We run the exhibition stands of a security camera manufacturer. We need a tracked dual-arm security robot, as tall as a person, that patrols our stand and shows our cameras at work.

1. One robot a year, for trade shows.
2. With its arms at its sides it passes a hall door 900 mm wide and 2,100 mm high. It weighs 100 kg at most.
3. It drives on level hall floors, carpeted or smooth, at 0.25 m/s or more, and turns on the spot. It stops by itself if the floor tilts it by more than 6 degrees.
4. It patrols for 45 minutes on its own 24 V supply.
5. Each arm reaches 900 mm from the shoulder and carries 0.3 kg beyond its own fittings. One arm aims our box camera (68 x 62 x 130 mm, 0.5 kg, two 1/4-20 threads 40 mm apart underneath). The other grips small objects.
6. The body bows forward by 15 degrees or more.
7. It carries seven cameras: the box camera, our bullet camera (M6 thread), two that look ahead as eyes, one on each side under our 120 mm domes, and one under our 142 mm dome that looks all round over the crowd, its lens at least 1,700 mm up.
8. Our 14-inch notebook (base 296 x 292 mm, 1.5 kg) rides in front as the operator's console.
9. Visitors stand close. An emergency stop is in reach from the front and from the back, and the robot restarts only when staff mean it to. At a stop, arms and body don't drop. With the power off, staff can free a trapped person.
10. It works indoors, at 10 to 35 °C.
11. The builder has a general prototype shop for metal, plastics, joinery and electronics, and outside suppliers for castings, mouldings, gears, sheet work, printing and finishing.

The designer's answer:

**What the stand asks of the drives**

I size at 100 kg. The worst track load is a turn on the spot on carpet. With 573 mm of belt on the floor and friction of 0.8, the scrub moment is 0.8 x 981 N x 0.573 m / 4 = 112 N m. Over tracks 410 mm apart that is 274 N each, plus about 49 N of rolling drag.

For the arms, the worst case is straight out and level with 0.3 kg at the end. For the waist, it is the full bow with both arms out.

**Three choices that set the layout**

| Choice | Taken | Alternative | Why it loses |
|---|---|---|---|
| Track drive | Triangular belt, driven at its apex, 290 mm up | Drive at a low corner | The 90 mm deep drive would stand more than half outside the body's front or rear edge. At the apex it lies above the batteries |
| Waist | Two slanted screw struts | A large joint module on the waist shaft | It peaks at 45 N m; the bow needs about 240 |
| Shoulder roll and elbow | Gearmotor along the limb, with a 2:1 bevel pair | Joint module across the limb | At the roll the small module gives 8 N m of the 18 needed, and the large one is 118 mm long. At the elbow the small one is 99 mm long |

The apex drive has its price: the belt wraps only 79 degrees of the driving sprocket, under five of its 22 teeth.

**Need against rating, axis by axis**

Arm, head and body masses are estimates, to be weighed.

- Tracks: 323 N x 0.070 m = 23 N m, of 25 rated.
- Waist: 50 kg, all placed at the shoulder axis, lies 0.373 m ahead of the shaft at 20 degrees: 183 N m. Both arms add 56, so 239 in all. Two struts of 800 N on a 155 mm arm give about 245.
- Shoulder pitch: 5.8 kg at 0.44 m and 0.3 kg at 1.02 m make 28 N m, of 31.
- Shoulder roll: 4.5 kg at 0.36 m and 0.3 kg at 0.85 m make 18 N m, of 27.
- Elbow: 1.5 kg at 0.28 m and 0.3 kg at 0.45 m make 5.4 N m, of 11. The arm twist sees the same with the elbow bent, and has 8.
- Left wrist pitch: 0.35 kg at 65 mm and 0.3 kg at 127 mm make 0.6 N m, of 1. Wrist roll sees no more, and has 2.
- Fingers: 1 N m at 48 mm pinches with 21 N, against a 3 N load.
- Neck pitch: 6 kg at 0.12 m, leaned 35 degrees, makes 4 N m, of 8. Neck yaw has the same module and a smaller load.
- Camera tilt: 0.11 kg at 10 mm makes 0.01 N m, of 0.03. Pan carries little but friction.

**One hollow joint module in two sizes**

Tracks and shoulder pitch share the large module; arm twist and both neck axes share the small one. Each has a frameless motor, a strain wave reducer with a crossed-roller bearing, a brake, two encoders and a driver board. The main leads to arms and head pass through the middle, in a 13 mm or 8.5 mm bore, so they twist instead of being dragged round the joint. The hands' 3 mm leads hang in loops along the arms, and the neck pitch module's lead loops behind the neck. The small reducer's bearing allows 41 N m of tilt; the level arm puts about 13 on it.

**A backbone of square tube**

Column and spine are 50 x 50 x 3 tube. At full bow the struts' 1,600 N has a horizontal share of 0.673, which acts 255 mm above the column's brace: 275 N m. Through the brace's bolt holes the section modulus is 6,590 mm³, so the stress is 42 MPa. A notch factor of 3 at the holes makes it 126, against a yield strength of about 240 for 6061-T6. Epoxy fills the play of the tenons. Nylon shells are hung on metal and don't carry the limbs.

**Pieces for a run of one**

No piece may need a mould or a die.

| Family | Material | Process | What it asks of the shape |
|---|---|---|---|
| Body, crawler, hip and chest plates | 6061-T6 | Laser, jig drilling | Flat, screwed to bars and plate edges |
| Skins, waist box, tray | 5052-H32 | Laser, bending | Constant thickness, open bends |
| Module housings, hubs, wrist housings | 6061-T6 | Turning | Seats round one axis |
| Forks, links | 7075-T6 | Milling; links also laser-cut and broached | Both bearing seats bored in one pass |
| Knuckle shafts | 42CrMo4 | Turning, milling | Squares for the clamped links |
| Cable sleeves | 420 stainless | Turning, hardening, grinding | Lead-ins for the seal |
| Pinion steadies | Phosphor bronze | Milling | Plain bores |
| Idlers | Acetal | Turning | Pressed bearings |
| Pods, arm covers, face, hand | PA12 | Nylon powder printing | Mostly thin shells with screw posts |

Belts, motors, reducers, bevel gears, struts, batteries, cameras and domes are bought.

**Power, stops and cables**

Two 12 V, 12 Ah batteries lie on the body's floor, behind a 50 A fuse and a main switch. Motor power passes two contactors in series. A two-channel safety relay holds them in, lifts the modules' brakes and enables their bridges. The stop buttons are on the waist box's front, below the notebook, and on the chest's back. The relay closes again only at a key switch beside the front stop, and only if both contactors have dropped.

Encoders and logic have their own rail, so the joints' angles are not lost in a stop. A 6 mm² pair, one hybrid cable and a video cable climb the spine to a fused box in the chest. Each arm has a second fused hub behind its shoulder dome.

**Where people can be caught**

At full bow each strut's barrel stays 258 - 208 - 22 = 28 mm from its lower boss, above the 25 mm that ISO 13854 asks for fingers. A safety edge under the hip deck reverses the waist. Knobs on the back lift the brakes of tracks and shoulders, and the struts take a hand crank. The brakes of roll, elbow, arm twist and neck should slip under a push, which is to be tested.

**Assembly and service**

1. Build the joint modules on the bench.
2. Join floor, column, batteries, walls and back panel.
3. Build each crawler on its inner plate. The belt is led round open, pinned, and tensioned by two jacks at the front axle.
4. Add waist, spine and chest, then neck and head.
5. Build each arm from the shoulder outward, and plug its leads with the dome off.

Arm covers come off sideways with the arm whole.

**Check against the brief**

1. One a year: met; no moulds or dies.
2. Door: met, 800 mm wide and 1,950 mm high. Mass: to be tested. The planning figure is 90 kg, which is what the pieces add up to.
3. Speed: met by calculation, 225 deg/s x 70 mm = 0.275 m/s. Turning: to be tested on carpet, as the margin is small. Tilt stop: met, set at 5 degrees. I estimate that the upright robot tips past 17 degrees, and sooner at full bow; to be tested.
4. Patrol: to be tested. 12 Ah at 8 A is 1.5 hours on paper, and about one from lead batteries.
5. Reach: met, 1,023 mm to the box camera's front and 1,032 mm to the grip. Payload: not shown yet. The waist needs 239 of 245 N m and the shoulder pitch 28 of 31, both on estimated masses. Upper body and arms must be weighed before release; if they are heavier, the waist needs stronger struts and the shoulder a stronger drive.
6. Bow: met with the arms hanging, 20 degrees at 183 of 245 N m. With both arms out it depends on the same weighing.
7. Cameras: met, seven, with the top lens at 1,901 mm. It aims no lower than 5 degrees below level, so nearby visitors are left to the other cameras.
8. Notebook: met, on a 320 x 320 mm tray.
9. Stops: met, 673 mm up in front and 1,290 mm up at the back. Restart: met. It takes a turn of the key switch beside the front stop, which springs back, and staff keep the key. A plain push button there would be within visitors' reach. Holding at a stop: missed at the wrists and the left hand, and to be tested at the other joints. The roll brake gives 0.06 x 156 x 2 = 18.7 N m before friction, against 18.4, and the elbow's 0.02 x 159 x 2 = 6.4 N m, against 5.4. Friction in the gears adds to both, and a much stronger roll brake would no longer slip before its bevel teeth suffer. So both brakes stay, and must be shown to stop and hold the loaded arm, straight out and level. The wrists and the left hand have no brakes and may sink. How fast they do so under load must be tried before the robot meets visitors; a joint that drops needs a drive with a brake that yields to a push, and the model has none there. Freeing a person: to be tested at roll, elbow, arm twist and neck, whose brakes have no hand release. With friction, the roll brake slips at about 27 N m and the elbow's at 10. Lifting the loaded arm then takes (27 + 18) / 0.4 = 113 N at the elbow, or (10 + 5.4) / 0.25 = 62 N on the forearm; both pushes must be measured too. Now arm twist and neck. Brakes of 0.2 N m would hold 0.2 x 100 = 20 N m there. These have 0.08 N m and hold 8 N m, against the twist's 5.4 and the neck's 4. To lift the loaded forearm, a push 250 mm from the elbow takes (8 + 5.4) / 0.25 = 54 N; to turn the head, one at the chin takes 8 / 0.1 = 80 N, and to lift it from a full nod (8 + 4) / 0.1 = 120 N. The reducer's own friction adds to all three, so the push must be measured at forearm and head before the robot meets visitors.
10. Indoors at 35 °C: to be tested. I estimate the small driver's chip at 130 °C in a 40 °C room, of 150 allowed. At 10 °C the patrol time is to be tested, as cold lead batteries give less.

One more trade-off: the bullet camera sits low, on a stalk of 21 mm. On one of 45 mm the chin would pass about 3 mm over it at full nod, which is a pinch point; the short stalk leaves just over 25 mm. The screw under it is 16 mm long, as one of 20 mm would meet the camera's own thread.

design.py (build123d, millimetres) builds the pieces and their assembly, and ends with product, the parts list, where each made piece names the folder of its shop programs. Its other words: bodies: what moves as one, the first standing still; joins: how the copies of a body hold; joints: a tree, each at 0 in the pose drawn; stops: copies that meet at the end of a range; loops: pins that close a linkage; couples: gears, screws, belts and cables; rolls: how it runs on the floor; cables: drawn only; order: each copy with the way it comes from, and how far; show: about six seconds of the product at work; along: threaded on before the wire is fixed; yearly: how many are made in a year; spec: the ratings, loads, sizes and flows of such a product; drives: what moves each axis; tools: tool points with their payload. Part 1 of 6:

FILE: design.py
"""Tracked dual-arm security robot. x forward, y to its left, z up; side = 1 is left, -1 right."""

import functools
import math
from contextlib import contextmanager
from types import SimpleNamespace

from build123d import *


CLEAR = {2: 2.4, 2.5: 2.9, 3: 3.4, 4: 4.5, 5: 5.5, 6: 6.6, 8: 9}  # screw clearance holes, ISO 273
PITCH = {2: 0.4, 2.5: 0.45, 3: 0.5, 4: 0.7, 5: 0.8, 6: 1, 8: 1.25}
BEARINGS = {"6802": (15, 24, 5, 17.9), "6804": (20, 32, 7, 23.8), "6901F": (12, 24, 6, 15.8), "6004": (20, 42, 12, 27), "6004NR": (20, 42, 12, 27)}  # bore, outside, width, inner ring
BEARING_RIMS = {"6901F": (26.5, 0, 1.5), "6004NR": (46.3, 2.1, 1.1)}  # a flange and a snap ring: diameter, distance from the face, thickness
LEAD_IN = 0.5
TIGHT, HUB_TIGHT, ACETAL_TIGHT = 0.02, 0.03, 0.08  # interference of a press fit: bored or ground, turned, and in acetal
JOURNAL_TIGHT, SLIP = 0.01, 0.02  # under a bearing's inner ring: k5 where it is pressed, g6 where spacers clamp it
GLUE_GAP = 0.04  # for retaining compound
CLINCH = {3: (4.2, 6.3, 1.5), 4: (5.4, 7.9, 2), 5: (6.4, 8.7, 2)}  # self-clinching nuts: hole, outside, height
TRIPOD = 6.35  # 1/4-20 UNC
SLIT, PINCH_SINK = 1, {3: 6, 4: 7.5}  # a clamp's saw cut, and the counterbore for its screw
PIN_DEPTH = 6  # of a dowel in the piece that keeps it
PIN_PLAY = 1  # the second dowel of a pair lies in a slot that points at the first, and is this much longer than wide

# Joint modules: frameless motor, strain wave unit, seals, brake, two encoders, driver and cover on one hollow axis
# seal: outside and width of the one behind the gear; pole: width on an encoder ring's outer track; plugs: radius and angle on the board; window: radius, depth and width of a plug's opening in the cover
LEAD_ANGLE, LEAD_HOLE, RELEASE_ANGLE, RELEASE_DEPTH, RELEASE_REACH = 60, 5.5, 180, 8, 33
KEY_LANE = 90  # on the board: no tall part stands in the way of the key for the output ring's set screw
LARGE = SimpleNamespace(name="Large", flange=90, circle=80, bolts=6, bolt=5, ring=8, body=68, out=52, face=28, disc=12, out_circle=40, pilot=62, shell=74, lip=12,
                        stator=60, rotor=37, stack=22, cap=72, cap_circle=66, bearing="6804", bore=16, sleeve=15, sleeve_wall=1, seal=(26, 4), sleeve_seal=21, brake=48,
                        encoder=34.5, track=27, pole=1.5, board=70, board_circle=46, cover=75, bush_flange=23,
                        plugs={"bus": (26.5, 153), "motor": (26.5, -LEAD_ANGLE), "brake": (28, LEAD_ANGLE)}, window=(24.5, 13, 18), plug_height=18, plug_pitch=3, core=1.8)
SMALL = SimpleNamespace(name="Small", flange=55, circle=49, bolts=4, bolt=3, ring=5, body=43, out=33, face=22, disc=9, out_circle=25, pilot=40, shell=64,
                        stator=38, rotor=23, stack=12, cap=53, cap_circle=44, bearing="6802", bore=11, sleeve=10, sleeve_wall=0.75, seal=(21, 3), sleeve_seal=14, brake=38,
                        encoder=30, track=22.5, pole=1.28, board=52, board_circle=44, cover=55.5, bush_flange=18,
                        plugs={"bus": (18.75, 180), "motor": (19.5, -LEAD_ANGLE), "brake": (21, LEAD_ANGLE)}, window=(20.2, 10.8, 10.4), plug_height=15, plug_pitch=2.5, core=1.4)
CAP_T, BRAKE_T, BRAKE_FLANGE, BOARD_SPACER, BOARD_T, COVER_DEPTH, COVER_END = 7, 13, 3, 18, 1.6, 35, 3
BOARD_TOP = BRAKE_FLANGE + BOARD_SPACER + BOARD_T  # behind the cap
ENCODER_T, ENCODER_GAP = 6, 1.3  # from the board: a 0.9 sensor and 0.4 of air
SHAFT_NOSE, SHAFT_TAIL, SHAFT_FLAT, SLEEVE_SEAL_T, SLEEVE_PILOT = 7, 19.5, 0.5, 3, 4
SEAL_LEAD, SEAL_LEAD_ANGLE = 1, 20  # on both ends of the cable sleeve
BUSH_WALL, BUSH_MOUTH = 2, 3  # the sleeve's bush, and how far it stands out of the cover
for _m in (LARGE, SMALL):
    _m.journal, _m.seat, _m.width = BEARINGS[_m.bearing][:3]
    _m.wall = 4 + _m.seal[1] + _m.width  # front wall with its seal and bearing
    _m.length = _m.wall + _m.stack + 11
    _m.back = _m.length + CAP_T  # outer face of the cap
    _m.end = _m.back + COVER_DEPTH  # outer face of the cover
    _m.mouth, _m.passage = _m.end + BUSH_MOUTH, _m.sleeve - 2 * _m.sleeve_wall  # where the leads go in, and the bore that they pass
# Catalogue size, ratio, and rated and peak torque at the joint: 0.075 N m an ampere (small: 0.05) x current x ratio x 0.7 to 0.75
REDUCERS = {"Large": (20, 80, 25, 36), "Shoulder": (20, 100, 31, 45), "Small": (14, 100, 8, 11)}
REDUCER_RATINGS = {"Large": (44, 91), "Shoulder": (52, 91), "Small": (10, 41)}  # the gear's rated torque, and the tilting moment that its bearing allows

# Crawlers
BELT_Y, BELT_WIDTH, BELT_PITCH, BELT_ROWS = 205, 108, 20, 42
SPLICE_ROW, SPLICE_LENGTH, SPLICE_FINGER, SPLICE_PIN = 8, 4 * BELT_PITCH, 18, (3, BELT_WIDTH - 2)  # the belt's pinned finger joint
SPROCKET_TEETH, SPROCKET_T, SPROCKET_Y, TOOTH_ROW = 22, 10, 46, 12
HORN_HEIGHT, HORN_Y = 14, (32, 40)  # guide horns: between the sprockets and outside the idlers, 1 from each
SPROCKET_R = SPROCKET_TEETH * BELT_PITCH / (2 * math.pi)
IDLER_R = 46  # to the belt's pitch line
REAR, FRONT, APEX = (-158, 60), (415.2, 84), (88, 290)
ROLLERS = [(40, 60), (245, 60)]
HUB_D, HUB_PILOT, HUB_CIRCLE, HUB_RING, HUB_RING_T = 76, 60, 68, 90, 4
INNER_Y, INNER_T, COVER_Y, COVER_T = 133, 6, 271, 4
AXLE_LENGTH = COVER_Y - INNER_Y - INNER_T
DRAW = 0.5  # a shaft is this much shorter at each end than the rings and spacers that its screws clamp
IDLER_WIDTH = 2 * (HORN_Y[0] - 1)
HUB_FLANGE, HUB_WAISTS, TRACK_MODULE_ANGLE = 10, {"Drive hub": 59, "Front hub": 52}, 60
MOUNTS = [(-50, 130), (140, 135), (290, 125), (10, 205)]
TIE_EYES = [(180, 300), (352, 206)]
BAR_ANGLE, BAR_LENGTH, BAR_WIDTH, BAR_T = 29, 345, 34, 8  # slanted bar, from the front axle backward and up
BAR_BOLTS, JACK_BOLTS, JACK_DROP = (300, 332), (175, 205), 42
RAIL, RAIL_ENDS, RAIL_SCREWS = 10, (28, 280), (54, 254)  # along the slanted bar's upper edge
RAIL_DROP = (RAIL - BAR_WIDTH) / 2
COVER_EDGE, JACK_SCREW, ANVIL_T = 288, 140, 10
SHOE, SHOE_NOSE, INNER_JACK = (36, 24, 12), 24, (16, 38, 12)  # at the front axle's inner end
INNER_JACK_ALONG, INNER_JACK_BOLTS = -38, (-12, 12)  # ahead of the axle, clear of the body
APEX_PANEL_SCREWS, REAR_PANEL_SCREWS = [(92, 328), (150, 302), (40, 283)], [(-147, 106), (-110, 40)]
BLOCK_ANGLE, BLOCK_SEAT, BLOCKS = -42, 10, {"Long block": ((36, 152), 92, 30, 24), "Short block": ((-22, 103), 66, 30, 16)}

# Centre body
BODY_Y, BODY_T, FLOOR_Z, FLOOR_T, SKIN_T = 98, 3, 45, 10, 2
SKIN = [(-8, 462), (250, 462), (282, 446), (345, 195), (378, 165), (402, 60)]
BAR_SIZE = 20
FLOOR_SCREWS = (-120, 30, 170, 340)
BATTERY, BATTERY_X, CLAMP_X = (98, 151, 95), (98, 196), (32, 262)
TERMINALS, FUSE_X, FUSE_SCREWS = (30, 62), 147, 64
WINDOW_ALONG, WINDOW, CORNER_STRIP = 76, (56, 70), (212, 18)
COPPER_X, COPPER_Z, COPPER_D, COPPER_LENGTH = (78, 104, 130), 376, 16, 76
POWER_BOARD, POWER_HOLES, POWER_Z, TRUNK_FUSE = (160, 110), [(x, y) for x in (-75, 0, 75) for y in (-50, 50)], 377, (-24, -38)
POWER_PLUGS = {"battery": (52, -38), "motor rail": (24, -38), "trunk": (-47, -38), "right track": (-24, 8), "left track": (0, 8), "waist": (-66, 14), "charger": (-68, -14),
               "safety relay": (-20, 40), "contactors": (16, 40), "tilt sensor": (40, 40), "rail test": (16, 4)}
SWITCH_AT, JACK_AT, GLANDS_AT = (-62, 200), (62, 200), {"plus": (36, 296), "minus": (58, 296), "waist": (80, 296), "stop": (69, 272)}
CONTACTOR, CONTACTORS_AT, CONTACTOR_SCREWS, CONTACTOR_POLES = (36, 56, 50), [(-20, 202), (20, 202)], [(0, -20), (0, 20)], (14, 38)
CLAMP_UNITS = {"Safety relay": ((96, 22, 70), (147, -32)), "Tilt sensor": ((28, 30, 16), (222, 0))}  # size and place on the battery clamp
TRACK_RELEASES, KNOB_DEPTH = [(-62, 238), (62, 238)], 30

# Column, waist and spine
TUBE, TUBE_WALL, PLUG_LENGTH, PLUG_FLANGE, PLUG_BOLTS = 50, 3, 40, 4, 26
WAIST = (-110, 510)
HEAD_BLOCK, HEAD_TENON = (56, 70, 34), 32  # fore and aft, across, below the axis
BRACE_Z, STRAP_T = 255, 10
HIP_Y, HIP_T, DECK_Z, DECK_T = 149, 6, 640, 10
DECK_SCREWS = (-135, -70, 60, 225)
STRUT_Y, STRUT_LOW, STRUT_HIGH, STRUT_EYE, STRUT_D, STRUT_BARREL = 125, (238, 359), (40, 607), 16, 42, 208  # drawn right in, the barrel stays 25 from the lower boss, ISO 13854
STRUT_COLLAR, STRUT_CAP = 104, 14
CRANK_ALONG = 85  # the crank's socket looks outward below the hip plate
BOSS_T, BOSS_CIRCLE, BOSS_SPIGOT = 15.8, 32, (16, 6)
STRUT_PIN, STRUT_PIN_LENGTH, EYE_PLAY = 10, 25, 0.4  # the shoulder of an ISO 7379 screw, and the end play that it leaves the eye
PIN_SEAT = BOSS_T + STRUT_EYE + EYE_PLAY - STRUT_PIN_LENGTH  # floor of the boss's bore
PEG_LENGTH = 120
SPINE_X = -78
BOX_X, BOX_Y, BOX_Z, BOX_HEIGHT = (-45, 410), 170, DECK_Z + DECK_T, 78
BOX_FEET, LID_SCREWS = [(x, y) for x in (-25, 235) for y in (-130, 130)], [(x, y) for x in (-15, 185, 385) for y in (-160, 160)]
UNIT, UNITS_X = (110, 150, 40), (60, 300)  # controller and video encoder
ADAPTER, ADAPTER_AT = (70, 36, 16), (180, -32)  # the notebook's supply
TRAY_AT, TRAY_TILT, TRAY_LENGTH, TRAY_WIDTH = (66, 813), 8, 320, 320
NOTEBOOK, LID_HEIGHT = (296, 286, 20), 246
CLIPS = (100, 190)
FRONT_STOP, RESET_AT = (-92, 673), (-54, 673)  # at the operator's place
SAFETY_EDGE, SAFETY_EDGE_X = (20, 196, 14), 238  # under the hip deck, where it closes on the body

# Chest
CHEST_X, CHEST_Y, CHEST_T, CHEST_FLOOR, CHEST_TOP, CHEST_PLATE = (-146, 102), 119, 6, 1122, 1342, 8
TOP_SCREWS, CHEST_FLOOR_SCREWS, PANEL_SCREWS = (-120, 34, 79), (-120, -55, 75), 110
BREAST_SCREWS = [(y, z) for y in (-86, 86) for z in (1160, 1262)]
TOP_BAR, TOP_BAR_Z, TOP_BAR_SCREWS, BOW_SCREWS_X = (-188, 8), 1322, (-135, -20), (-176, -158)
BOW_T, BOW_FEET, BOW_RUNGS = 4, [(-162, 772), (-136, 752)], [(-246, 1225), (-250, 915)]
CHEST_COPPER = (-34, 1132)
APRON_X, APRON_DROP, APRON_SCREWS = 70, 40, [(86, -70), (86, 70)]
BULLET_AT, HORN_AT, STOP_AT = (85, 102), (-105, -96), (0, 1290)
STALK_HEIGHT = 21  # keeps the bullet camera 25 under the jaw when the head turns to it and nods, so that no finger is caught
SHOULDER_RELEASES = [(-48, 1252), (48, 1252)]

# Arms
SHOULDER, ARM_Y = (22, 1237), 270
POD_D, POD_HALF, STUB_D, STUB_LENGTH, DOME_R, DOME_Y = 140, 46, 88, 116, 60, 70
CONE_CIRCLE = 98
SHOULDER_BOLTS, SHOULDER_PINS, SHOULDER_PIN = [(x, z) for x in (-18, 18) for z in (-24, 24)], [(0, 31), (0, -31)], 5  # M6 on a 60 circle, and two dowels
# The board behind each shoulder's dome that fuses and splits the arm's trunk cable, in (x, z) of the pod; its sockets look downward
ARM_HUB_R, ARM_HUB_EDGE, ARM_HUB_NOTCH, ARM_HUB_SCREWS = 56, -5, (30, 31), [(-42, 17), (42, 17), (0, 51)]
ARM_HUB_SOCKETS = {"roll": -21, "camera": 21, "drive": 32, "hand": 46}  # each wing has the last two
BULKHEAD_T, ARM_HUB_Y, POD_CAMERA_Y, HUB_GROMMET = 4, 36, 51, 25
ROLL_DROP, UPPER_ARM, TWIST_DROP = 170, 400, 135
ROLL = SimpleNamespace(name="Roll", tube=56, wall=3, screw=5, motor=42, motor_length=96, circle=32, bolt=4, leads=(0,))
ELBOW = SimpleNamespace(name="Elbow", tube=40, wall=3, screw=4, motor=32, motor_length=110, circle=26, bolt=3, leads=(0, -8))
CHEEK_IN, CHEEK_OUT, CHEEK_R, FORK_BASE, FORK_SHOULDER, FORK_TOP = 19, 27, 18, 36, 42, 54
BEVEL_MODULE, WHEEL_TEETH, PINION_TEETH, BEVEL_FACE = 1.5, 32, 16, 8
LINK_X, LINK_T, LINK_SQUARE, LINK_PINS, LINK_PIN = 28, 4, 9, (-10, 10), 4
LINK_R, LINK_HUB, LINK_SLIT, LINK_PINCH = 17, 10, 13, (-11.5, 5)  # the clamp: radius, thickness, end of the slit, and seat of the pinch screw's head
STEADY_PINS, STEADY_TOP, STEADY_TAIL, PINION_NOSE = [(12.5, -10), (12.5, 10)], 16, -17, 8  # pins: toward the motor, and across
ARM_PLUG = 20
ARM_CORE_TOP = TWIST_DROP + SMALL.face + 4
COVER_ROWS = [(45, 40, 40), (90, 45, 43), (160, 52, 47), (220, 50, 45), (266, 41, 39)]  # below the roll axis, half depth, half width
CUFF, CUFF_SCREW = (267, 340), 300
COVER_SCREWS, COVER_SEAM, PAD_SEAT = {190: 45, 240: 41.5}, 7, 5  # each pad with its reach from the axis
DAMPER_X, DAMPER_POSTS = 63, {70: (10, 32), 170: (8, 25)}  # its radius and its screw at each post
DAMPER_COLLARS, DAMPER_COLLAR = (142, 180), 10
FOREARM_BLOCK, BLOCK_T, BLOCK_HOLE, FOREARM, ROD_X, ROD_D = 88, 12, 14, 252, 22, 10
WRIST_LENGTH, SPINDLE_FACE, WRIST_SPACER, ROD_SEAT = 33, 45, 3, 10
WRIST_STEP = 2 * BEARINGS["6804"][2] + WRIST_SPACER - WRIST_LENGTH  # behind the spindle's two bearings
WRIST_SHAFT, WRIST_SHAFT_END, WRIST_KEY, WRIST_KEYWAY = 6, 18, 2, 4  # the gearhead's shaft with its key, DIN 6885 2 x 2 x 12, and the keyway's floor from the axis
SPINDLE_NOSE, SPINDLE_CLAMP, SPINDLE_PINCH = 19, 8, Vector(-3.5, 6, -10.5)  # the clamp: diameter, width, and seat of the pinch screw's head
SPINDLE_SAW, SPINDLE_SAW_AT = 40, (17.5, 5)  # the saw that slits it lengthwise, and its centre (y, z) from the nose's end
TOOL_FLANGE, TOOL_CIRCLE, TOOL_PILOT, TOOL_RECESS = 31.5, 25, 16, 4  # ISO 9409-1-25-4-M4
TOOL_PIN, PILOT_SHANK = (0, -TOOL_CIRCLE / 2), 14
BOX_CAMERA, CAMERA_BACK, CAMERA_SCREWS, BRACKET_T = (68, 62, 130), 26, (60, 100), 4
HAND_PITCH, PALM, PALM_D, KNUCKLES = 40, (24, 86), 60, 105
SERVO_HOLES, HORN_CIRCLE, PALM_SCREWS = [(x, y) for x in (-10, 10) for y in (6, -29)], 14, (46, 59)

# Neck and head
NECK_X, NECK_PITCH_Z, NECK_ROD, COLLAR_D, COLLAR_HEIGHT, COLLAR_CIRCLE = 8, 1510, 15, 96, 46, 79
COLLAR_BORE, COLLAR_SEAT, COLLAR_FLOOR, NECK_MODULE_ANGLE, NECK_FOOT_T = 66, 10, 17, -60, 8  # the yaw module hangs in the collar
NECK_LEAD, NECK_LEAD_HOLE = (39, 225), 8  # the pitch module's lead passes beside the yaw module: radius and angle in the collar
NECK_FOOT = CHEST_TOP + CHEST_PLATE + COLLAR_SEAT - SMALL.ring + SMALL.face
NECK_TOP, NECK_ANGLE, NECK_ANGLE_T, NECK_BRACKET_WIDTH = 1470, 65, 8, 60
PITCH_MODULE_Y = -24
HEAD_DECK, HEAD_DECK_T, HEAD_BRACKET_T = 1544, 6, 16
HEAD_HUB, HEAD_HUB_X, HEAD_HUB_SCREWS, HEAD_HUB_WINDOW, STEM_WINDOW = (26, 42, 24), -56, (-17.5, 17.5), (18, 22), 16  # splits the head's leads
EYE_Y, EYE_Z, EYE_FRONT, EYE_TOP = 66, 1585, 95, 1622
EYE_LUGS, BROW_PEGS, JAW_SCREWS, DECK_BRACKET_SCREWS = (-30, 62), (-35, 55), [(98, 15), (98, -15), (-36, 71), (-36, -71)], [(x + shift, y) for x in (-20, 0, 20) for shift, y in ((-4, 4), (4, 12))]
BROW_SOCKET, BROW_SLOT = 7.2, 8.6  # for the brow's pegs: the front one lies in a slot, which takes up the scatter of both prints
EAR_AT, EAR_D, EAR_Y, EAR_BAR = (-77, 1555), 92, 114, 10
EAR_WHEEL, EAR_TEETH, EAR_LEVER_T = (80, 8), 24, 3
JAW_Y, JAW_BOTTOM = 80, 1478
CAMERA_X, CROWN_Z, CROWN_CIRCLE, STEM_CIRCLE, PLATE_Z, PLATE_T, PLATE_D = -3, 1680, 100, 19, 1712, 18, 200
BELL_HEIGHT, TOP_DOME_R, TOP_DOME_Z = 144, 71, 1879
PAN_DECK, PAN_POSTS, PAN_HEIGHT = 1814, 76, 22

ARM_POSE = {-1: SimpleNamespace(pitch=7, roll=6, twist=10, elbow=86), 1: SimpleNamespace(pitch=60, roll=-4, twist=36, elbow=75)}
HAND_BEND, CAMERA_TILT = 79, 20

TOP, BOTTOM = (Align.CENTER, Align.CENTER, Align.MAX), (Align.CENTER, Align.CENTER, Align.MIN)
X, Y, Z = Vector(1, 0, 0), Vector(0, 1, 0), Vector(0, 0, 1)


# ---------------------------------------------------------------- sketches and features that many pieces share

def polar(r, degrees, centre=(0, 0)):
    return centre[0] + r * math.cos(math.radians(degrees)), centre[1] + r * math.sin(math.radians(degrees))


def circle_of(d, count, start=None, centre=(0, 0)):
    """Places on a bolt circle; without start they straddle the x axis."""
    return [polar(d / 2, (180 / count if start is None else start) + k * 360 / count, centre) for k in range(count)]


def square_of(a, b=None):
    return [(i * a / 2, j * (b or a) / 2) for i in (-1, 1) for j in (-1, 1)]


def outline(*corners):
    """A face through corners (x, y) or (x, y, radius)."""
    if sum(a[0] * b[1] - a[1] * b[0] for a, b in zip(corners, corners[1:] + corners[:1])) < 0:
        corners = corners[::-1]
    with BuildSketch() as sketch:
        Polygon(*[c[:2] for c in corners], align=None)
        for x, y, radius in (c for c in corners if len(c) > 2):
            fillet(sketch.vertices().sort_by_distance((x, y, 0))[0], radius)
    return sketch.sketch


def rounded(width, height, radius, at=(0, 0), angle=0):
    with BuildSketch() as sketch:
        with Locations(at):
            RectangleRounded(width, height, radius, rotation=angle)
    return sketch.sketch


def slot(length, width, at=(0, 0), angle=0):
    with BuildSketch() as sketch:
        with Locations(at):
            SlotOverall(length, width, rotation=angle)
    return sketch.sketch


def profile(*corners, edge=LEAD_IN):
    """Half section (radius, z) of a turned piece, its square outer corners chamfered."""
    points = [Vector(*c) for c in corners]
    if sum(a.cross(b).Z for a, b in zip(points, points[1:] + points[:1])) < 0:
        points.reverse()
    out = []
    for a, b, c in zip(points[-1:] + points[:-1], points, points[1:] + points[:1]):
        u, v = b - a, c - b
        cut = min(edge, 0.4 * u.length, 0.4 * v.length)
        square = edge and b.X > 0 and u.normalized().cross(v.normalized()).Z > 0.99
        out += [b - u.normalized() * cut, b + v.normalized() * cut] if square else [b]
    return Plane.XZ * outline(*[(p.X, p.Y) for p in out])


def strip(line, thickness, radius):
    """Section of bent sheet: line is one face, and the metal lies to its right."""
    points = [Vector(*p) for p in line]
    ways = [(b - a).normalized() for a, b in zip(points, points[1:])]
    near, far = [], []
    for p, u, v in zip(points, ways[:1] + ways, ways + ways[-1:]):
        q, turn = p + (u + v).cross(Z) * (thickness / (1 + u.dot(v))), u.cross(v).Z
        radii = [(), ()] if abs(turn) < 1e-9 else [(radius,), (radius + thickness,)][::1 if turn > 0 else -1]
        near.append((p.X, p.Y, *radii[0]))
        far.append((q.X, q.Y, *radii[1]))
    return outline(*near, *far[::-1])


def tangents(wheels):
    """For wheels (x, y, r), counter-clockwise: the angle at which a band leaves each for the next."""
    return [math.degrees(math.atan2(b[1] - a[1], b[0] - a[0]) - math.asin((b[2] - a[2]) / math.dist(a[:2], b[:2]))) - 90 for a, b in zip(wheels, wheels[1:] + wheels[:1])]


def band(wheels):
    """The face inside a band that is drawn tight round wheels (x, y, r)."""
    leave = tangents(wheels)
    with BuildSketch() as sketch:
        with BuildLine():
            for k, (a, b) in enumerate(zip(wheels, wheels[1:] + wheels[:1])):
                ThreePointArc(*[polar(a[2], leave[k - 1] + f * ((leave[k] - leave[k - 1]) % 360), a) for f in (0, 0.5, 1)])
                Line(polar(a[2], leave[k], a), polar(b[2], leave[k], b))
        make_face()
    return sketch.sketch


def facing(point, way):
    """A place whose z axis points that way."""
    return Plane(Vector(point), z_dir=Vector(way)).location


def rods(d, length, points, way=Z, mode=Mode.ADD):
    """Round bosses that start at points and run that way."""
    with Locations(*[facing(p, way) for p in points]):
        Cylinder(d / 2, length, align=BOTTOM, mode=mode)


def holes(d, points, way=-Z, depth=None):
    """Holes that enter at points and run that way; without depth, right through the piece."""
    if depth:
        rods(d, depth, points, way, Mode.SUBTRACT)
    else:
        rods(d, 4000, [Vector(p) - way * 2000 for p in points], way, Mode.SUBTRACT)


def countersinks(size, points, way=-Z):
    """For ISO 10642 heads."""
    holes(CLEAR[size], points, way)
    with Locations(*[facing(p, way) for p in points]):
        Cone(1.12 * size, CLEAR[size] / 2, 1.12 * size - CLEAR[size] / 2, align=BOTTOM, mode=Mode.SUBTRACT)


def pin_holes(d, points, way):
    """Blind holes for dowels, which end in the drill's point."""
    holes(d, points, way, PIN_DEPTH + 1)
    with Locations(*[facing(Vector(p) + way * (PIN_DEPTH + 1), way) for p in points]):
        Cone(d / 2, 0, 0.3 * d, align=BOTTOM, mode=Mode.SUBTRACT)


def pin_slot(d, first, second):
    """For the second dowel of a pair: its flanks take the torque, and the distance between the pins is free."""
    return slot(d + PIN_PLAY, d, second, Vector(1, 0).get_signed_angle(Vector(second) - Vector(first), Z))


def pinch_hole(size, seat, way):
    """For a cap screw whose head bears at seat and faces that way: clear as far as a slit through the origin, and tapped beyond it."""
    holes(PINCH_SINK[size], [seat], way, 20)
    holes(CLEAR[size], [seat], -way, seat.dot(way))
    holes(size, [seat], way)


def level(points, z):
    return [(x, y, z) for x, y in points]


def turned(*corners, edge=LEAD_IN):
    with BuildPart() as piece:
        revolve(profile(*corners, edge=edge), Axis.Z)
    return piece.part


def sleeve(outside, bore, length, edge=0):
    return turned((bore / 2, 0), (outside / 2, 0), (outside / 2, length), (bore / 2, length), edge=edge)


def box_tube(width, height, wall, length):
    with BuildPart() as piece:
        extrude(rounded(width, height, wall + 1), length)
        extrude(rounded(width - 2 * wall, height - 2 * wall, 1), length, mode=Mode.SUBTRACT)
    return piece.part


def tenon(tube, wall):
    """Section of a plug that slides into a square tube."""
    return rounded(tube - 2 * wall - 0.2, tube - 2 * wall - 0.2, 3)


def mouth(d, point, way):
    """The lead-in of a bearing seat."""
    with Locations(facing(point, way)):
        Cone(d / 2 + LEAD_IN, d / 2, LEAD_IN, align=BOTTOM, mode=Mode.SUBTRACT)


def cross_holes(d, z, half, depth):
    """One hole in each face of a square plug or tube."""
    for way in (X, -X, Y, -Y):
        holes(d, [way * half + Z * z], -way, depth)


# ---------------------------------------------------------------- standard parts

def screw(kind, d, length):
    key = {2: 1.5, 2.5: 2, 3: 2.5, 4: 3, 5: 4, 6: 5, 8: 6}.get(d, 0.7 * d) * (1 if kind == "Cap" else 0.8)
    if kind == "Cap":
        r = {2: 3.8, 2.5: 4.5, 3: 5.5, 4: 7, 5: 8.5, 6: 10, 8: 13}[d] / 2
        head = [(d / 2, 0), (r, 0), (r, 0.9 * d), (0.91 * r, d), (0, d)]
    elif kind == "Flat":
        head = [(d / 2, -0.62 * d), (1.12 * d, 0), (0, 0)]
    else:
        r, high = {6: 5.25, 8: 7}.get(d, 0.95 * d), (0.55 if kind == "Button" else 0.8) * d
        head = [(d / 2, 0), (r, 0), (r, 0.15 * high), (0.82 * r, 0.58 * high), (0.45 * r, high), (0, high)]
    tip = [(0.1 * d, -length), (d / 2, 0.8 * d - length)] if kind == "Tapping" else [(0.4 * d, -length), (d / 2, 0.1 * d - length)]
    with BuildPart() as piece:
        revolve(profile((0, -length), *tip, *head, edge=0), Axis.Z)
        with BuildSketch(Plane.XY.offset(head[-1][1])):
            RegularPolygon(key / 2, 6, major_radius=False)
        extrude(amount=-0.4 * d, mode=Mode.SUBTRACT)
    return piece.part


def pressed_seat(code):
    """The bore, N7, that a bearing's outer ring is pressed into."""
    return round(BEARINGS[code][1] - TIGHT, 2)


def rim_recess(code):
    """Diameter and depth of the recess that a bearing's flange or snap ring stops in."""
    d, back, thick = BEARING_RIMS[code]
    return math.ceil(d), back + thick


def paired_seats(code, half, way):
    """One bore through both seats, so that they are cut in line, and a recess in each face."""
    d, depth = rim_recess(code)
    holes(pressed_seat(code), [(0, 0, 0)], way)
    for out in (way, -way):
        holes(d, [out * half], -out, depth)
        mouth(pressed_seat(code), out * (half - depth), -out)


def inner_ring(code):
    bore, _, width, ring = BEARINGS[code]
    return sleeve(ring, bore, width, 0.3)


def outer_ring(code):
    _, outside, width, ring = BEARINGS[code]
    with BuildPart() as piece:
        add(sleeve(outside, ring + 0.06, width, 0.3))
        if code in BEARING_RIMS:
            d, back, thick = BEARING_RIMS[code]
            add(Pos(0, 0, width - back - thick) * sleeve(d, outside - 2, thick))
    return piece.part


def nut(d, flats, height):
    with BuildPart() as piece:
        with BuildSketch():
            RegularPolygon(flats / 2, 6, major_radius=False)
            Circle(d / 2, mode=Mode.SUBTRACT)
        extrude(amount=height)
    return piece.part


def clinch_nut(d):
    hole, outside, high = CLINCH[d]
    return turned((d / 2, -0.9), (hole / 2, -0.9), (hole / 2, 0), (outside / 2, 0), (outside / 2, high), (d / 2, high), edge=0)


def hexagon_bolt(d, length, flats, high):
    with BuildPart() as piece:
        with BuildSketch():
            RegularPolygon(flats / 2, 6, major_radius=False)
        extrude(amount=high)
        rods(d, length, [(0, 0, 0)], -Z)
    return piece.part


def grommet(hole, wall):
    r = hole / 2
    return turned((r - 2, -2), (r, -2), (r + 0.8, 0), (r, 0), (r, wall), (r + 2, wall), (r + 2, wall + 1.5), (r - 2, wall + 1.5), edge=0)


def threaded_rod(d, length):
    return turned((0, 0), (d / 2, 0), (d / 2, -length), (0, -length))


def dowel(d, length):
    return turned((0, 0), (d / 2, 0), (d / 2, length), (0, length), edge=0.1 * d)


# ---------------------------------------------------------------- joint module: z is its axis, the output toward +z

def module_bolts(m):
    return circle_of(m.circle, m.bolts)


def output_bolts(m):
    return circle_of(m.out_circle, m.bolts)


def output_pin(m):
    """The dowel, as thick as the bolts, that clocks what is bolted to the reducer's flange."""
    return [(m.out_circle / 2, 0)]


def board_screws(m):
    return circle_of(m.board_circle, 3, 0)


def cover_screws(m, d):
    return [(way * d / 2 - Z * (m.length + CAP_T / 2), way) for way in (Y, -Y)]


FLAT_SCREWS, FLAT_PINS, FLAT_PIN = [(y, z) for y in (-11, 11) for z in (-7, -28)], [(y, -17.5) for y in (-11, 11)], 5  # in each flat of the small housing


def module_housing(m, *flange):
    seat, seal, room, ledge = (m.seat + GLUE_GAP) / 2, m.seal[0] / 2, (m.stator + GLUE_GAP) / 2, m.width - m.wall
    with BuildPart() as piece:
        revolve(profile((m.pilot / 2, 0), *flange, (m.shell / 2, -m.length), (room, -m.length), (room, -m.wall - 3), (room - 2, -m.wall - 3), (room - 2, -m.wall),
                        (seat, -m.wall), (seat, ledge), (seal, ledge), (seal, -3), (m.pilot / 2, -3)), Axis.Z)
        holes(m.bolt, module_bolts(m), depth=12)
        holes(3, level(circle_of(m.cap_circle, 3, 0), -m.length), Z, 9)
        holes(LEAD_HOLE, [(*polar(m.shell / 2, LEAD_ANGLE), 5 - m.length)], -Vector(polar(1, LEAD_ANGLE)), (m.shell - m.stator) / 2 + 1)  # the motor's leads
    return piece.part


def module_cap(m):
    seat, lip, front = (m.seat + GLUE_GAP) / 2, m.seat / 2 - 2, 2 - m.length
    with BuildPart() as piece:
        revolve(profile((seat, front), (m.stator / 2, front), (m.stator / 2, -m.length), (m.cap / 2, -m.length), (m.cap / 2, -m.back), (lip, -m.back), (lip, 2 - m.back), (seat, 2 - m.back)), Axis.Z)
        holes(3 if m is LARGE else CLEAR[3], board_screws(m))
        if m is LARGE:
            holes(CLEAR[3], circle_of(m.cap_circle, 3, 0))
        for point, way in cover_screws(m, m.cap):
            holes(3, [point], -way, 8)
    return piece.part


def cover_windows(m):
    r, deep, wide = m.window
    return [rounded(deep, wide, 2, polar(r, -m.plugs[plug][1]), -m.plugs[plug][1]) for plug in ("bus", "motor")]


def module_cover(m):
    """Shuts in brake, encoders and board. It is centred on the cap, and carries the cable sleeve's tail in a bush."""
    r, inside, bush, floor = m.cover / 2, m.cap / 2 + 0.03, m.sleeve / 2 + BUSH_WALL, COVER_END - m.end
    with BuildPart() as piece:
        revolve(profile((inside, -m.length), (r, -m.length), (r, -m.end), (bush, -m.end), (bush, floor), (inside, floor), edge=0.3), Axis.Z)
        for window in cover_windows(m):
            extrude(Plane.XY.offset(-m.end) * window, COVER_END, mode=Mode.SUBTRACT)
        for point, way in cover_screws(m, m.cover):
            holes(CLEAR[3], [point], -way, 3)
        if m is LARGE:
            holes(6, [(*polar(r, RELEASE_ANGLE), -m.back - RELEASE_DEPTH)], -Vector(polar(1, RELEASE_ANGLE)), 3)
    return piece.part


def ground_seats(m):
    """Diameter, start and end of the rotor shaft's ground lengths: wave generator, seal and front bearing, rear bearing, brake and encoder.
    The rear shoulder stands 0.2 off its bearing, so that no tolerance preloads the pair."""
    end, journal = round(m.journal - 1 + TIGHT, 2), m.journal + JOURNAL_TIGHT
    return (end, -2, SHAFT_NOSE), (journal, -m.wall, -2), (journal, -m.back - 2, 2.2 + m.width - m.back), (end, -m.back - SHAFT_TAIL, -m.back - 2)


def shaft_flat(m):
    """From the axis to the flat that drives brake disc and encoder ring."""
    return (m.journal - 1) / 2 - SHAFT_FLAT


def rotor_shaft(m):
    (end, _, nose), (journal, _, _), (_, _, rear), (_, tail, step) = ground_seats(m)
    end, journal, seat = end / 2, journal / 2, m.journal / 2 + 1.4
    with BuildPart() as piece:
        revolve(profile((m.bore / 2, nose), (end, nose), (end, -2), (journal, -2), (journal, -m.wall), (seat, -m.wall), (seat, -m.wall - 1), (seat + 2, -m.wall - 1), (seat + 2, -m.wall - 3),
                        (seat, -m.wall - 3), (seat, rear), (journal, rear), (journal, step), (end, step), (end, tail), (m.bore / 2, tail), edge=0.3), Axis.Z)
        with Locations((shaft_flat(m) + 2, 0, step)):
            Box(4, m.journal, SHAFT_TAIL, align=TOP, mode=Mode.SUBTRACT)
    return piece.part


def cable_sleeve(m):
    """Hardened, and plunge-ground to h6 and Ra 0.4: it is the track of a seal that turns with the motor."""
    r, bore, length = m.sleeve / 2, m.passage / 2, m.end + m.face + SLEEVE_PILOT
    tip = r - SEAL_LEAD * math.tan(math.radians(SEAL_LEAD_ANGLE))
    return turned((bore, 0), (tip, 0), (r, SEAL_LEAD), (r, length - SEAL_LEAD), (tip, length), (bore, length), edge=0.2)


def sleeve_bush(m):
    """Carries the sleeve's tail. Its flared mouth stands still and is narrower than the sleeve, so that the leads bend over acetal."""
    bore, r, flange, throat = m.sleeve / 2 + 0.03, m.sleeve / 2 + BUSH_WALL + ACETAL_TIGHT / 2, m.bush_flange / 2, (m.passage - 0.5) / 2
    return turned((throat + 1.5, -BUSH_MOUTH), (r, -BUSH_MOUTH), (r, COVER_END), (flange, COVER_END), (flange, COVER_END + 1.5), (bore, COVER_END + 1.5),
                  (bore, -0.5), (throat, -0.5), (throat, 1.5 - BUSH_MOUTH), edge=0.3)


def liner(thickness):
    """Keeps the leads off the metal of a piece on a small module's flange, from the cable sleeve's end to its far face."""
    return sleeve(SMALL.sleeve + 0.1 - GLUE_GAP, SMALL.passage, thickness - SLEEVE_PILOT)


def shaft_seal(shaft, outside, width):
    """Its lip looks toward +z."""
    r, rim = shaft / 2, outside / 2
    return turned((r + 0.4, 0), (rim, 0), (rim, width), (rim - 0.7, width), (rim - 0.7, 1), (r + 0.9, 1), (r + 0.9, width - 0.4), (r - 0.1, width - 0.4), (r - 0.1, width - 1), (r + 0.4, 1), edge=0)


def stator(m):
    return sleeve(m.stator, m.rotor + 1, m.stack, LEAD_IN)


def rotor(m):
    return sleeve(m.rotor, m.journal + 2.8 + GLUE_GAP, m.stack, 0.3)


def circular_spline(m):
    """The reducer's fixed part: circular spline and outer race of the sealed crossed-roller bearing."""
    bore, race, top = m.out / 2 + 0.05, m.face - m.disc / 2 - 1, m.face - 2
    with BuildPart() as piece:
        revolve(profile((bore, -2.5), (m.pilot / 2 - 0.02, -2.5), (m.pilot / 2 - 0.02, 0), (m.flange / 2, 0), (m.flange / 2, m.ring), (m.body / 2, m.ring), (m.body / 2, top),
                        (bore, top), (bore, race + 2), (bore + 2, race), (bore, race - 2), edge=0.3), Axis.Z)
        holes(CLEAR[m.bolt], module_bolts(m))
    return piece.part


def flexspline(m):
    """The reducer's output: flexspline cup, inner race and flange."""
    r, race, floor = m.out / 2, m.face - m.disc / 2 - 1, m.face - m.disc
    with BuildPart() as piece:
        revolve(profile((r - 1, -2), (r, -2), (r, race - 2), (r + 2, race), (r, race + 2), (r, m.face), (m.sleeve / 2 + 0.03, m.face), (m.sleeve / 2 + 0.03, floor), (r - 1, floor), edge=0.3), Axis.Z)
        holes(m.bolt, level(output_bolts(m), m.face), depth=m.disc - 1)
        holes(m.bolt, level(output_pin(m), m.face), depth=PIN_DEPTH)
    return piece.part


def wave_generator(m):
    """Its hub runs on past the shaft's end, and holds the seal that runs on the cable sleeve."""
    r, bore, seal, top = m.out / 2 - 1.1, (m.journal - 1) / 2, m.sleeve_seal / 2, SHAFT_NOSE + SLEEVE_SEAL_T
    recess = [(seal, SHAFT_NOSE), (bore, SHAFT_NOSE)] if seal > bore else []
    return turned((bore, -2), (r, -2), (r, SHAFT_NOSE), (seal + 3, SHAFT_NOSE), (seal + 3, top), (seal, top), *recess, edge=0.3)


def brake_disc(m):
    with BuildPart() as piece:
        with BuildSketch():
            Circle(15.5)
            Circle((m.journal - 1) / 2 + 0.04, mode=Mode.SUBTRACT)
            with Locations((shaft_flat(m) + 1.03, 0)):
                Rectangle(2, 10)
        extrude(amount=3)
    return piece.part


def encoder_ring(m, bore):
    """A two-track magnet on a hub, with a set screw along x."""
    with BuildPart() as piece:
        add(sleeve(m.encoder, bore + GLUE_GAP, ENCODER_T))
        holes(3, [(0, 0, ENCODER_T / 2)], X, m.encoder / 2)
    return piece.part


def brake_body(m):
    bore, r = m.journal / 2 + 0.5, m.brake / 2
    with BuildPart() as piece:
        revolve(profile((bore, 0), (26, 0), (26, -BRAKE_FLANGE), (r, -BRAKE_FLANGE), (r, -BRAKE_T), (bore, -BRAKE_T), (bore, -5.2), (16, -5.2), (16, -1.8), (bore, -1.8), edge=0), Axis.Z)
        holes(7, level(board_screws(m), -BRAKE_FLANGE), depth=BRAKE_T - BRAKE_FLANGE)
        holes(CLEAR[3], board_screws(m))
        if m is LARGE:  # the hand release's socket for a Bowden cable
            rods(8, RELEASE_REACH - r + 1, [(*polar(r - 1, RELEASE_ANGLE), -RELEASE_DEPTH)], Vector(polar(1, RELEASE_ANGLE)))
    return piece.part


def driver_board(m):
    with BuildPart() as piece:
        Cylinder(m.board / 2, BOARD_T, align=BOTTOM)
        holes(m.sleeve + 2, [(0, 0)])
        holes(3.2, board_screws(m))
    return piece.part


def make_large_housing():
    m = LARGE
    return module_housing(m, (m.flange / 2, 0), (m.flange / 2, -m.lip), (m.shell / 2, -m.lip))


def make_small_housing():
    """At the arm's twist, the roll links are screwed and dowelled to its two flats."""
    with BuildPart() as piece:
        add(module_housing(SMALL, (SMALL.shell / 2, 0)))
        Box(2 * LINK_X, SMALL.shell + 2, SMALL.length, align=TOP, mode=Mode.INTERSECT)
        for way in (X, -X):
            holes(4, [way * LINK_X + Vector(0, y, z) for y, z in FLAT_SCREWS], -way, 9.5)
            pin_holes(FLAT_PIN, [way * LINK_X + Vector(0, y, z) for y, z in FLAT_PINS], -way)
    return piece.part


def make_large_cap():
    return module_cap(LARGE)


def make_small_cap():
    return module_cap(SMALL)


def make_large_cover():
    return module_cover(LARGE)


def make_small_cover():
    return module_cover(SMALL)


def make_large_rotor_shaft():
    return rotor_shaft(LARGE)


def make_small_rotor_shaft():
    return rotor_shaft(SMALL)


def make_large_cable_sleeve():
    return cable_sleeve(LARGE)


def make_small_cable_sleeve():
    return cable_sleeve(SMALL)


def make_large_sleeve_bush():
    return sleeve_bush(LARGE)


def make_small_sleeve_bush():
    return sleeve_bush(SMALL)


def make_large_driver_board():
    return driver_board(LARGE)


def make_small_driver_board():
    return driver_board(SMALL)


# ---------------------------------------------------------------- crawlers: plates are drawn in (x, height)

BELT_WHEELS = [(*REAR, IDLER_R), (*FRONT, SPROCKET_R), (*APEX, SPROCKET_R)]


def belt_places(count, shift=0.0):
    """Evenly spaced (x, y, outward angle) on the pitch line, from the place where it meets the front sprocket."""
    leave, runs = tangents(BELT_WHEELS), []
    for k in (1, 2, 0):
        a, b = BELT_WHEELS[k], BELT_WHEELS[(k + 1) % 3]
        sweep = (leave[k] - leave[k - 1]) % 360
        start, end = Vector(polar(a[2], leave[k], a)), Vector(polar(b[2], leave[k], b))
        runs.append((math.radians(sweep) * a[2], lambda f, a=a, first=leave[k - 1], sweep=sweep: (*polar(a[2], first + f * sweep, a), first + f * sweep)))
        runs.append(((end - start).length, lambda f, p=start, q=end, angle=leave[k]: (*tuple(p + (q - p) * f)[:2], angle)))
    out = []
    for n in range(count):
        s = (n + shift) * sum(length for length, _ in runs) / count
        for length, place in runs:
            if s <= length:
                out.append(place(s / length))
                break
            s -= length
    return out


def mesh_angle(centre):
    """Where a tooth of the belt lies in the sprocket at that centre."""
    seated = [angle for x, y, angle in belt_places(2 * BELT_ROWS) if abs(math.dist((x, y), centre) - SPROCKET_R) < 1e-6]
    return seated[len(seated) // 2]


def splice():
    """The middle of the belt's joint, between two rows of pads: x points outward, and y along the belt."""
    x, y, angle = belt_places(BELT_ROWS, 0.75)[SPLICE_ROW]
    return Pos(x, y) * Rot(0, 0, angle)


def splice_pins():
    """One through the fingers at each tooth."""
    return [(splice() * Pos(2.5, along + (BELT_PITCH - SPLICE_LENGTH) / 2)).position for along in range(0, SPLICE_LENGTH, BELT_PITCH)]


def make_belt():
    """T20 track belt: two rows of teeth and two of guide horns inside, and three bolted pads a row outside.
    It is an open length. Its ends mesh in five fingers, which four pins lock; two rows of pads are then bolted over them."""
    lanes, (inner, outer) = (-BELT_WIDTH / 3, 0, BELT_WIDTH / 3), HORN_Y
    flanks = [-BELT_WIDTH / 2, *[(k - 1.5) * SPLICE_FINGER for k in range(4)], BELT_WIDTH / 2]
    with BuildPart() as piece:
        with BuildSketch():
            add(band([(x, y, r + 6) for x, y, r in BELT_WHEELS]))
            add(band([(x, y, r - 1) for x, y, r in BELT_WHEELS]), mode=Mode.SUBTRACT)
        extrude(amount=BELT_WIDTH / 2, both=True)
        with BuildSketch(Plane(splice() * Plane.YZ.location)):
            with GridLocations(0, SPLICE_FINGER, 1, 4):
                Rectangle(SPLICE_LENGTH + 0.2, 0.2)
            for k, (a, b) in enumerate(zip(flanks, flanks[1:])):
                with Locations(((-1) ** k * SPLICE_LENGTH / 2, (a + b) / 2)):
                    Rectangle(0.2, b - a)
        extrude(amount=8, both=True, mode=Mode.SUBTRACT)
        with Locations(*[Pos(x, y, z) * Rot(0, 0, angle) for x, y, angle in belt_places(2 * BELT_ROWS) for z in (-SPROCKET_Y, SPROCKET_Y)]):
            add(extrude(outline((1, -4.5), (1, 4.5), (-5.5, 2.5), (-5.5, -2.5)), TOOTH_ROW / 2, both=True, mode=Mode.PRIVATE))
        with Locations(*[Pos(x, y, way * (inner + outer) / 2) * Rot(0, 0, angle) for x, y, angle in belt_places(BELT_ROWS, 0.25) for way in (-1, 1)]):
            add(guide_horn(outer - inner))
        with Locations(*[Pos(x, y, z) * Rot(0, 0, angle) for x, y, angle in belt_places(BELT_ROWS, 0.25) for z in lanes]):
            add(track_pad())
        holes(SPLICE_PIN[0] - 0.05, splice_pins())
    return piece.part


def guide_horn(thick):
    """Its flanks stand square for 9 mm, and lead in over the rest."""
    tip = -1 - HORN_HEIGHT
    with BuildPart() as piece:
        extrude(outline((1, -10), (1, 10), (tip, 5), (tip, -5)), thick / 2, both=True)
        extrude(Plane.XZ * outline((1, -thick / 2), (1, thick / 2), (-10, thick / 2), (tip, thick / 2 - 1.5), (tip, 1.5 - thick / 2), (-10, -thick / 2)), 10, both=True, mode=Mode.INTERSECT)
    return piece.part


def track_pad():
    with BuildPart() as piece:
        extrude(outline((2, -14), (2, 14), (7, 18), (11.4, 17), (13.5, 9), (14, 0), (13.5, -9), (11.4, -17), (7, -18)), BELT_WIDTH / 6 - 1.5, both=True)
        holes(7, [(14, 0, 0)], -X, 5)
    return piece.part


def make_sprocket():
    tip, root = SPROCKET_R - 1, SPROCKET_R - 6.5
    with BuildPart() as piece:
        with BuildSketch():
            Circle(tip)
            with PolarLocations(0, SPROCKET_TEETH):
                add(outline((root, -3.6), (tip + 1, -6.2), (tip + 1, 6.2), (root, 3.6)), mode=Mode.SUBTRACT)
            Circle(HUB_PILOT / 2 + 0.1, mode=Mode.SUBTRACT)
        extrude(amount=SPROCKET_T)
        holes(CLEAR[4], circle_of(HUB_CIRCLE, 4))
    return piece.part


HUB_HALF = SPROCKET_Y - SPROCKET_T / 2
DRIVE_FACE = INNER_Y - LARGE.ring + LARGE.face - BELT_Y  # the reducer's flange, from the middle of the belt


def hub_outside(low, high):
    return [(HUB_PILOT / 2, low), (HUB_PILOT / 2, -HUB_HALF), (HUB_D / 2, -HUB_HALF), (HUB_D / 2, HUB_HALF), (HUB_PILOT / 2, HUB_HALF), (HUB_PILOT / 2, high)]


def hub_flanges(name):
    """The waist between the two flanges, and their holes for the sprockets."""
    half = HUB_HALF - HUB_FLANGE
    revolve(profile((HUB_WAISTS[name] / 2, -half), (HUB_D, -half), (HUB_D, half), (HUB_WAISTS[name] / 2, half), edge=0), Axis.Z, mode=Mode.SUBTRACT)
    holes(4, circle_of(HUB_CIRCLE, 4))


def bearing_seats(tight):
    """The bore of a wheel with a 6004 bearing pressed into each side. The axle's spacers keep both from walking out."""
    r, end, step = BEARINGS["6004"][1] / 2, IDLER_WIDTH / 2, IDLER_WIDTH / 2 - BEARINGS["6004"][2]
    seat = r - tight / 2
    return [(seat, end), (seat, step), (r - 3, step), (r - 3, -step), (seat, -step), (seat, -end)]


def make_drive_hub():
    pilot = (LARGE.sleeve + 0.1) / 2
    with BuildPart() as piece:
        revolve(profile(*hub_outside(DRIVE_FACE, -DRIVE_FACE), (26, -DRIVE_FACE), (26, DRIVE_FACE + 8), (pilot, DRIVE_FACE + 8), (pilot, DRIVE_FACE)), Axis.Z)
        holes(CLEAR[5], level(output_bolts(LARGE), DRIVE_FACE), Z, 8)
        holes(LARGE.bolt, level(output_pin(LARGE), DRIVE_FACE), Z, 8)
        hub_flanges("Drive hub")
    return piece.part


def make_front_hub():
    with BuildPart() as piece:
        revolve(profile(*hub_outside(-62, 62), (23, 62), (23, IDLER_WIDTH / 2), *bearing_seats(TIGHT), (23, -IDLER_WIDTH / 2), (23, -62)), Axis.Z)
        hub_flanges("Front hub")
    return piece.part


def make_idler():
    r, half = IDLER_R - 1, IDLER_WIDTH / 2
    with BuildPart() as piece:
        revolve(profile((r - 1, -half), (r, 1 - half), (r, half - 1), (r - 1, half), *bearing_seats(ACETAL_TIGHT)), Axis.Z)
        holes(16, circle_of(66, 8))
    return piece.part

def make_axle():
    r, end, step = (BEARINGS["6004"][0] - SLIP) / 2, AXLE_LENGTH / 2 - DRAW, IDLER_WIDTH / 2 - BEARINGS["6004"][2]
    with BuildPart() as piece:
        revolve(profile((0, -end), (r, -end), (r, -step), (12, -step), (12, step), (r, step), (r, end), (0, end)), Axis.Z)
        for way in (Z, -Z):
            holes(8, [way * end], -way, 24)
    return piece.part


def make_axle_spacer():
    return sleeve(25, 20.2, (AXLE_LENGTH - IDLER_WIDTH) / 2, LEAD_IN)


def on_bar(along, below=0):
    """A place on the slanted bar, measured from the front axle."""
    return polar(below, 270 - BAR_ANGLE, polar(along, 180 - BAR_ANGLE, FRONT))


def block_screws(name):
    centre, length = BLOCKS[name][:2]
    return [polar(way * (length / 2 - 12), BLOCK_ANGLE, centre) for way in (-1, 1)]


COVER_NUTS = APEX_PANEL_SCREWS + REAR_PANEL_SCREWS + [p for name in BLOCKS for p in block_screws(name)]
INNER_WINDOWS = [[(-134, 48), (22, 50), (-52, 112)], [(-28, 130), (42, 80), (116, 134), (14, 186)], [(62, 52), (224, 54), (140, 114)], [(164, 130), (242, 78), (272, 122)],
                 [(34, 204), (140, 157), (284, 145), (318, 184), (166, 278), (122, 228), (52, 232)], [(266, 56), (384, 58), (350, 112), (304, 110)]]  # a truss between axles and mounts


def make_inner_plate():
    with BuildPart() as piece:
        extrude(band([(*REAR, 36), (*FRONT, 50), (*APEX, 62)]), INNER_T)
        for eye in TIE_EYES:
            extrude(band([(*eye, 13), (*polar(44, 245, eye), 30)]), INNER_T)
        holes(LARGE.body + 0.3, [APEX])
        holes(CLEAR[5], [Vector(APEX) + Vector(p) for p in module_bolts(LARGE)])
        holes(CLEAR[8], [REAR, *ROLLERS, *MOUNTS])
        holes(CLEAR[6], TIE_EYES)
        extrude(slot(21, CLEAR[8], FRONT, -BAR_ANGLE), INNER_T, mode=Mode.SUBTRACT)  # travel for belt tension
        holes(5, [on_bar(INNER_JACK_ALONG, across) for across in INNER_JACK_BOLTS])
        for window in INNER_WINDOWS:
            extrude(outline(*[(*corner, 8) for corner in window]), INNER_T, mode=Mode.SUBTRACT)
    return piece.part


def make_crawler_cover():
    with BuildPart() as piece:
        extrude(outline((-208, 72, 20), (-203, 26, 10), (-165, 14, 10), (-73, 14, 3), (-58, 34, 3), (76, 40, 3), (80, 24, 3), (292, 42, 3), (292, 73, 3), (168, 73, 8), (140, 94, 8),
                        (*on_bar(COVER_EDGE, 56), 3), (*on_bar(COVER_EDGE, -92), 3), (88, 364, 50), (-143, 140, 40)), COVER_T)
        extrude(outline((-112, 138, 8), (-98, 100, 8), (20, 220, 8), (8, 254, 8)), COVER_T, mode=Mode.SUBTRACT)  # behind the middle panel
        holes(CLEAR[8], [REAR, *ROLLERS])
        holes(CLEAR[6], [on_bar(along) for along in BAR_BOLTS])
        holes(CLINCH[5][0], COVER_NUTS)
    return piece.part


def make_apex_panel():
    with BuildPart() as piece:
        extrude(outline((88, 362, 48), (14, 288, 2), (44, 208, 2), (*on_bar(356, 14), 2), (*on_bar(356, -16), 2), (182, 296, 2)), 2)
        holes(CLEAR[5], APEX_PANEL_SCREWS)
    return piece.part


def make_rear_panel():
    with BuildPart() as piece:
        extrude(outline((-207, 72, 19), (-202, 27, 9), (-165, 15, 9), (-76, 15, 2), (-104, 54, 2), (-134, 144, 2)), 2)
        holes(CLEAR[5], REAR_PANEL_SCREWS)
        holes(16, [REAR])
    return piece.part


def make_middle_panel():
    """Between the rear and the apex panel, notched for the two blocks."""
    with BuildPart() as piece:
        with BuildSketch():
            add(outline((-133, 144.5, 2), (-104.5, 59, 2), (43, 196, 2), (43, 208, 2), (13.5, 286.5, 2)))
            for centre, length, width, _ in BLOCKS.values():
                add(rounded(length + 2, width + 2, 1, centre, BLOCK_ANGLE), mode=Mode.SUBTRACT)
        extrude(amount=2)
    return piece.part


def make_lap_panel():
    """Lies on the slanted bar's upper end; drawn, like the bar, along it from the front axle."""
    with BuildPart() as piece:
        extrude(outline((COVER_EDGE, -92, 3), (350, -84, 3), (350, 30, 3), (COVER_EDGE, 30, 3)), 3)
        holes(CLEAR[6], [(along, 0) for along in BAR_BOLTS])
    return piece.part


def make_slanted_bar():
    with BuildPart() as piece:
        with BuildSketch():
            Circle(BAR_WIDTH / 2)
            add(outline((0, -BAR_WIDTH / 2), (BAR_LENGTH + 3, -BAR_WIDTH / 2, 3), (BAR_LENGTH + 3, BAR_WIDTH / 2, 3), (0, BAR_WIDTH / 2)))
            for along in BAR_BOLTS:
                add(slot(19, CLEAR[6], (along, 0)), mode=Mode.SUBTRACT)
            for length, along in ((124, 98), (60, 250)):
                add(slot(length, 8, (along, 0)), mode=Mode.SUBTRACT)
        extrude(amount=BAR_T)
        holes(CLEAR[8], [(0, 0)])
        holes(CLEAR[5], [(along, 0) for along in JACK_BOLTS])
        holes(CLEAR[3], [(along, RAIL_DROP) for along in RAIL_SCREWS])
    return piece.part


def make_bar_rail():
    first, last = RAIL_ENDS
    with BuildPart() as piece:
        Box(RAIL, RAIL, last - first, align=BOTTOM)
        holes(3, [(RAIL / 2, 0, along - first) for along in RAIL_SCREWS], -X, 8.5)
    return piece.part


def make_hub_ring():
    with BuildPart() as piece:
        add(sleeve(HUB_RING, HUB_PILOT + 0.2, HUB_RING_T))
        holes(CLEAR[4], circle_of(HUB_CIRCLE, 4))
    return piece.part


def make_hub_cap():
    with BuildPart() as piece:
        add(sleeve(64, CLEAR[8], COVER_T))
        holes(CLEAR[5], circle_of(48, 6, 0))
    return piece.part


def make_jack_block():
    first, last = JACK_BOLTS[0] - 9, JACK_BOLTS[1] + 9
    with BuildPart() as piece:
        extrude(outline((first, -12, 3), (last, -12, 3), (last, 70, 3), (last - 14, 86, 3), (first, 86, 3)), 12)
        holes(5, [(along, 0) for along in JACK_BOLTS])
        holes(8, [(first, JACK_DROP, 6)], X, 28)
        holes(CLEAR[8], [(last, JACK_DROP, 6)], -X, last - first - 28)
        holes(12, [((first + last) / 2, 66)])
        holes(CLEAR[5], [(last - 8, 55)])
    return piece.part


def make_jack_anvil():
    """Behind the cover: the jack screw pushes on its edge, and the slanted bar's bolts go into it"""
    with BuildPart() as piece:
        extrude(outline((COVER_EDGE, -12, 3), (344, -12, 3), (344, 12, 10), (COVER_EDGE + 14, 54, 3), (COVER_EDGE, 54, 3)), ANVIL_T)
        holes(6, [(along, 0) for along in BAR_BOLTS])
    return piece.part


def make_axle_shoe():
    """Under the screw in the front axle's inner end; the inner jack's screw draws it forward"""
    long, wide, thick = SHOE
    with BuildPart() as piece:
        extrude(rounded(long, wide, 4, (long / 2 - SHOE_NOSE, 0)), thick)
        holes(8.2, [(0, 0)])
        holes(6, [(-SHOE_NOSE, 0, thick / 2)], X, SHOE_NOSE)
    return piece.part


def make_inner_jack():
    """With the outer jack it sets the front axle square under the belt's tension. A hexagon key reaches its screw from the front,
    and the axle's own screw then locks the setting"""
    long, wide, thick = INNER_JACK
    with BuildPart() as piece:
        extrude(rounded(long, wide, 3), thick)
        holes(CLEAR[5], [(0, across) for across in INNER_JACK_BOLTS])
        holes(CLEAR[6], [(0, 0, thick / 2)], X)
    return piece.part


def raised_block(name):
    _, length, width, high = BLOCKS[name]
    screws = [(way * (length / 2 - 12), 0, high) for way in (-1, 1)]
    with BuildPart() as piece:
        Box(length, width, high, align=BOTTOM)
        holes(CLEAR[5], screws)
        holes(10, screws, depth=high - BLOCK_SEAT)
    return piece.part


def make_long_block():
    return raised_block("Long block")


def make_short_block():
    return raised_block("Short block")


def make_crawler_spacer():
    return sleeve(24, 8, INNER_Y - BODY_Y - BODY_T, LEAD_IN)


ROD_END = 30  # centre of the eye to its shoulder


def make_tie_rod():
    length = round(math.dist(*TIE_EYES), 1) - 2 * ROD_END
    with BuildPart() as piece:
        Cylinder(7, length, align=BOTTOM)
        holes(6, [(0, 0, 0)], Z, 16)
        holes(6, [(0, 0, length)], -Z, 16)
    return piece.part


def make_rod_end():
    gap = INNER_Y - BODY_Y - BODY_T
    with BuildPart() as piece:
        Cylinder(12, 16)
        Cylinder(6, gap)
        with BuildSketch(Plane.YZ.offset(13)):
            RegularPolygon(19 / 2, 6, major_radius=False)
        extrude(amount=ROD_END - 13)
        rods(6, ROD_END + 4, [(6, 0, 0)], X)
        rods(12, 7, [(7, 0, 0)], X)
        holes(6.1, [(0, 0)])
    return piece.part


# ---------------------------------------------------------------- centre body

def on_skin(k, along, inside=0):
    """(x, z, slope) along the k-th face of the front skin, and that far behind it."""
    slope = math.degrees(math.atan2(SKIN[k + 1][1] - SKIN[k][1], SKIN[k + 1][0] - SKIN[k][0]))
    return (*polar(inside, slope - 90, polar(along, slope, SKIN[k])), slope)


SKIN_BARS = [(0, 12), (0, 225), (2, 225), (4, 62)]
CROSS_BARS = [on_skin(k, along, SKIN_T + BAR_SIZE / 2 + 0.05) for k, along in SKIN_BARS] + [(SKIN[0][0] + 12, 90, 0)]
BRACE_X = WAIST[0] + TUBE / 2 + BAR_SIZE / 2
SKIN_SCREW_Y, BACK_SCREW_Y, BRACE_SCREW_Y = 78, 50, 12


def boss_screws(centre):
    return [polar(BOSS_CIRCLE / 2, angle, centre) for angle in (0, 180)]
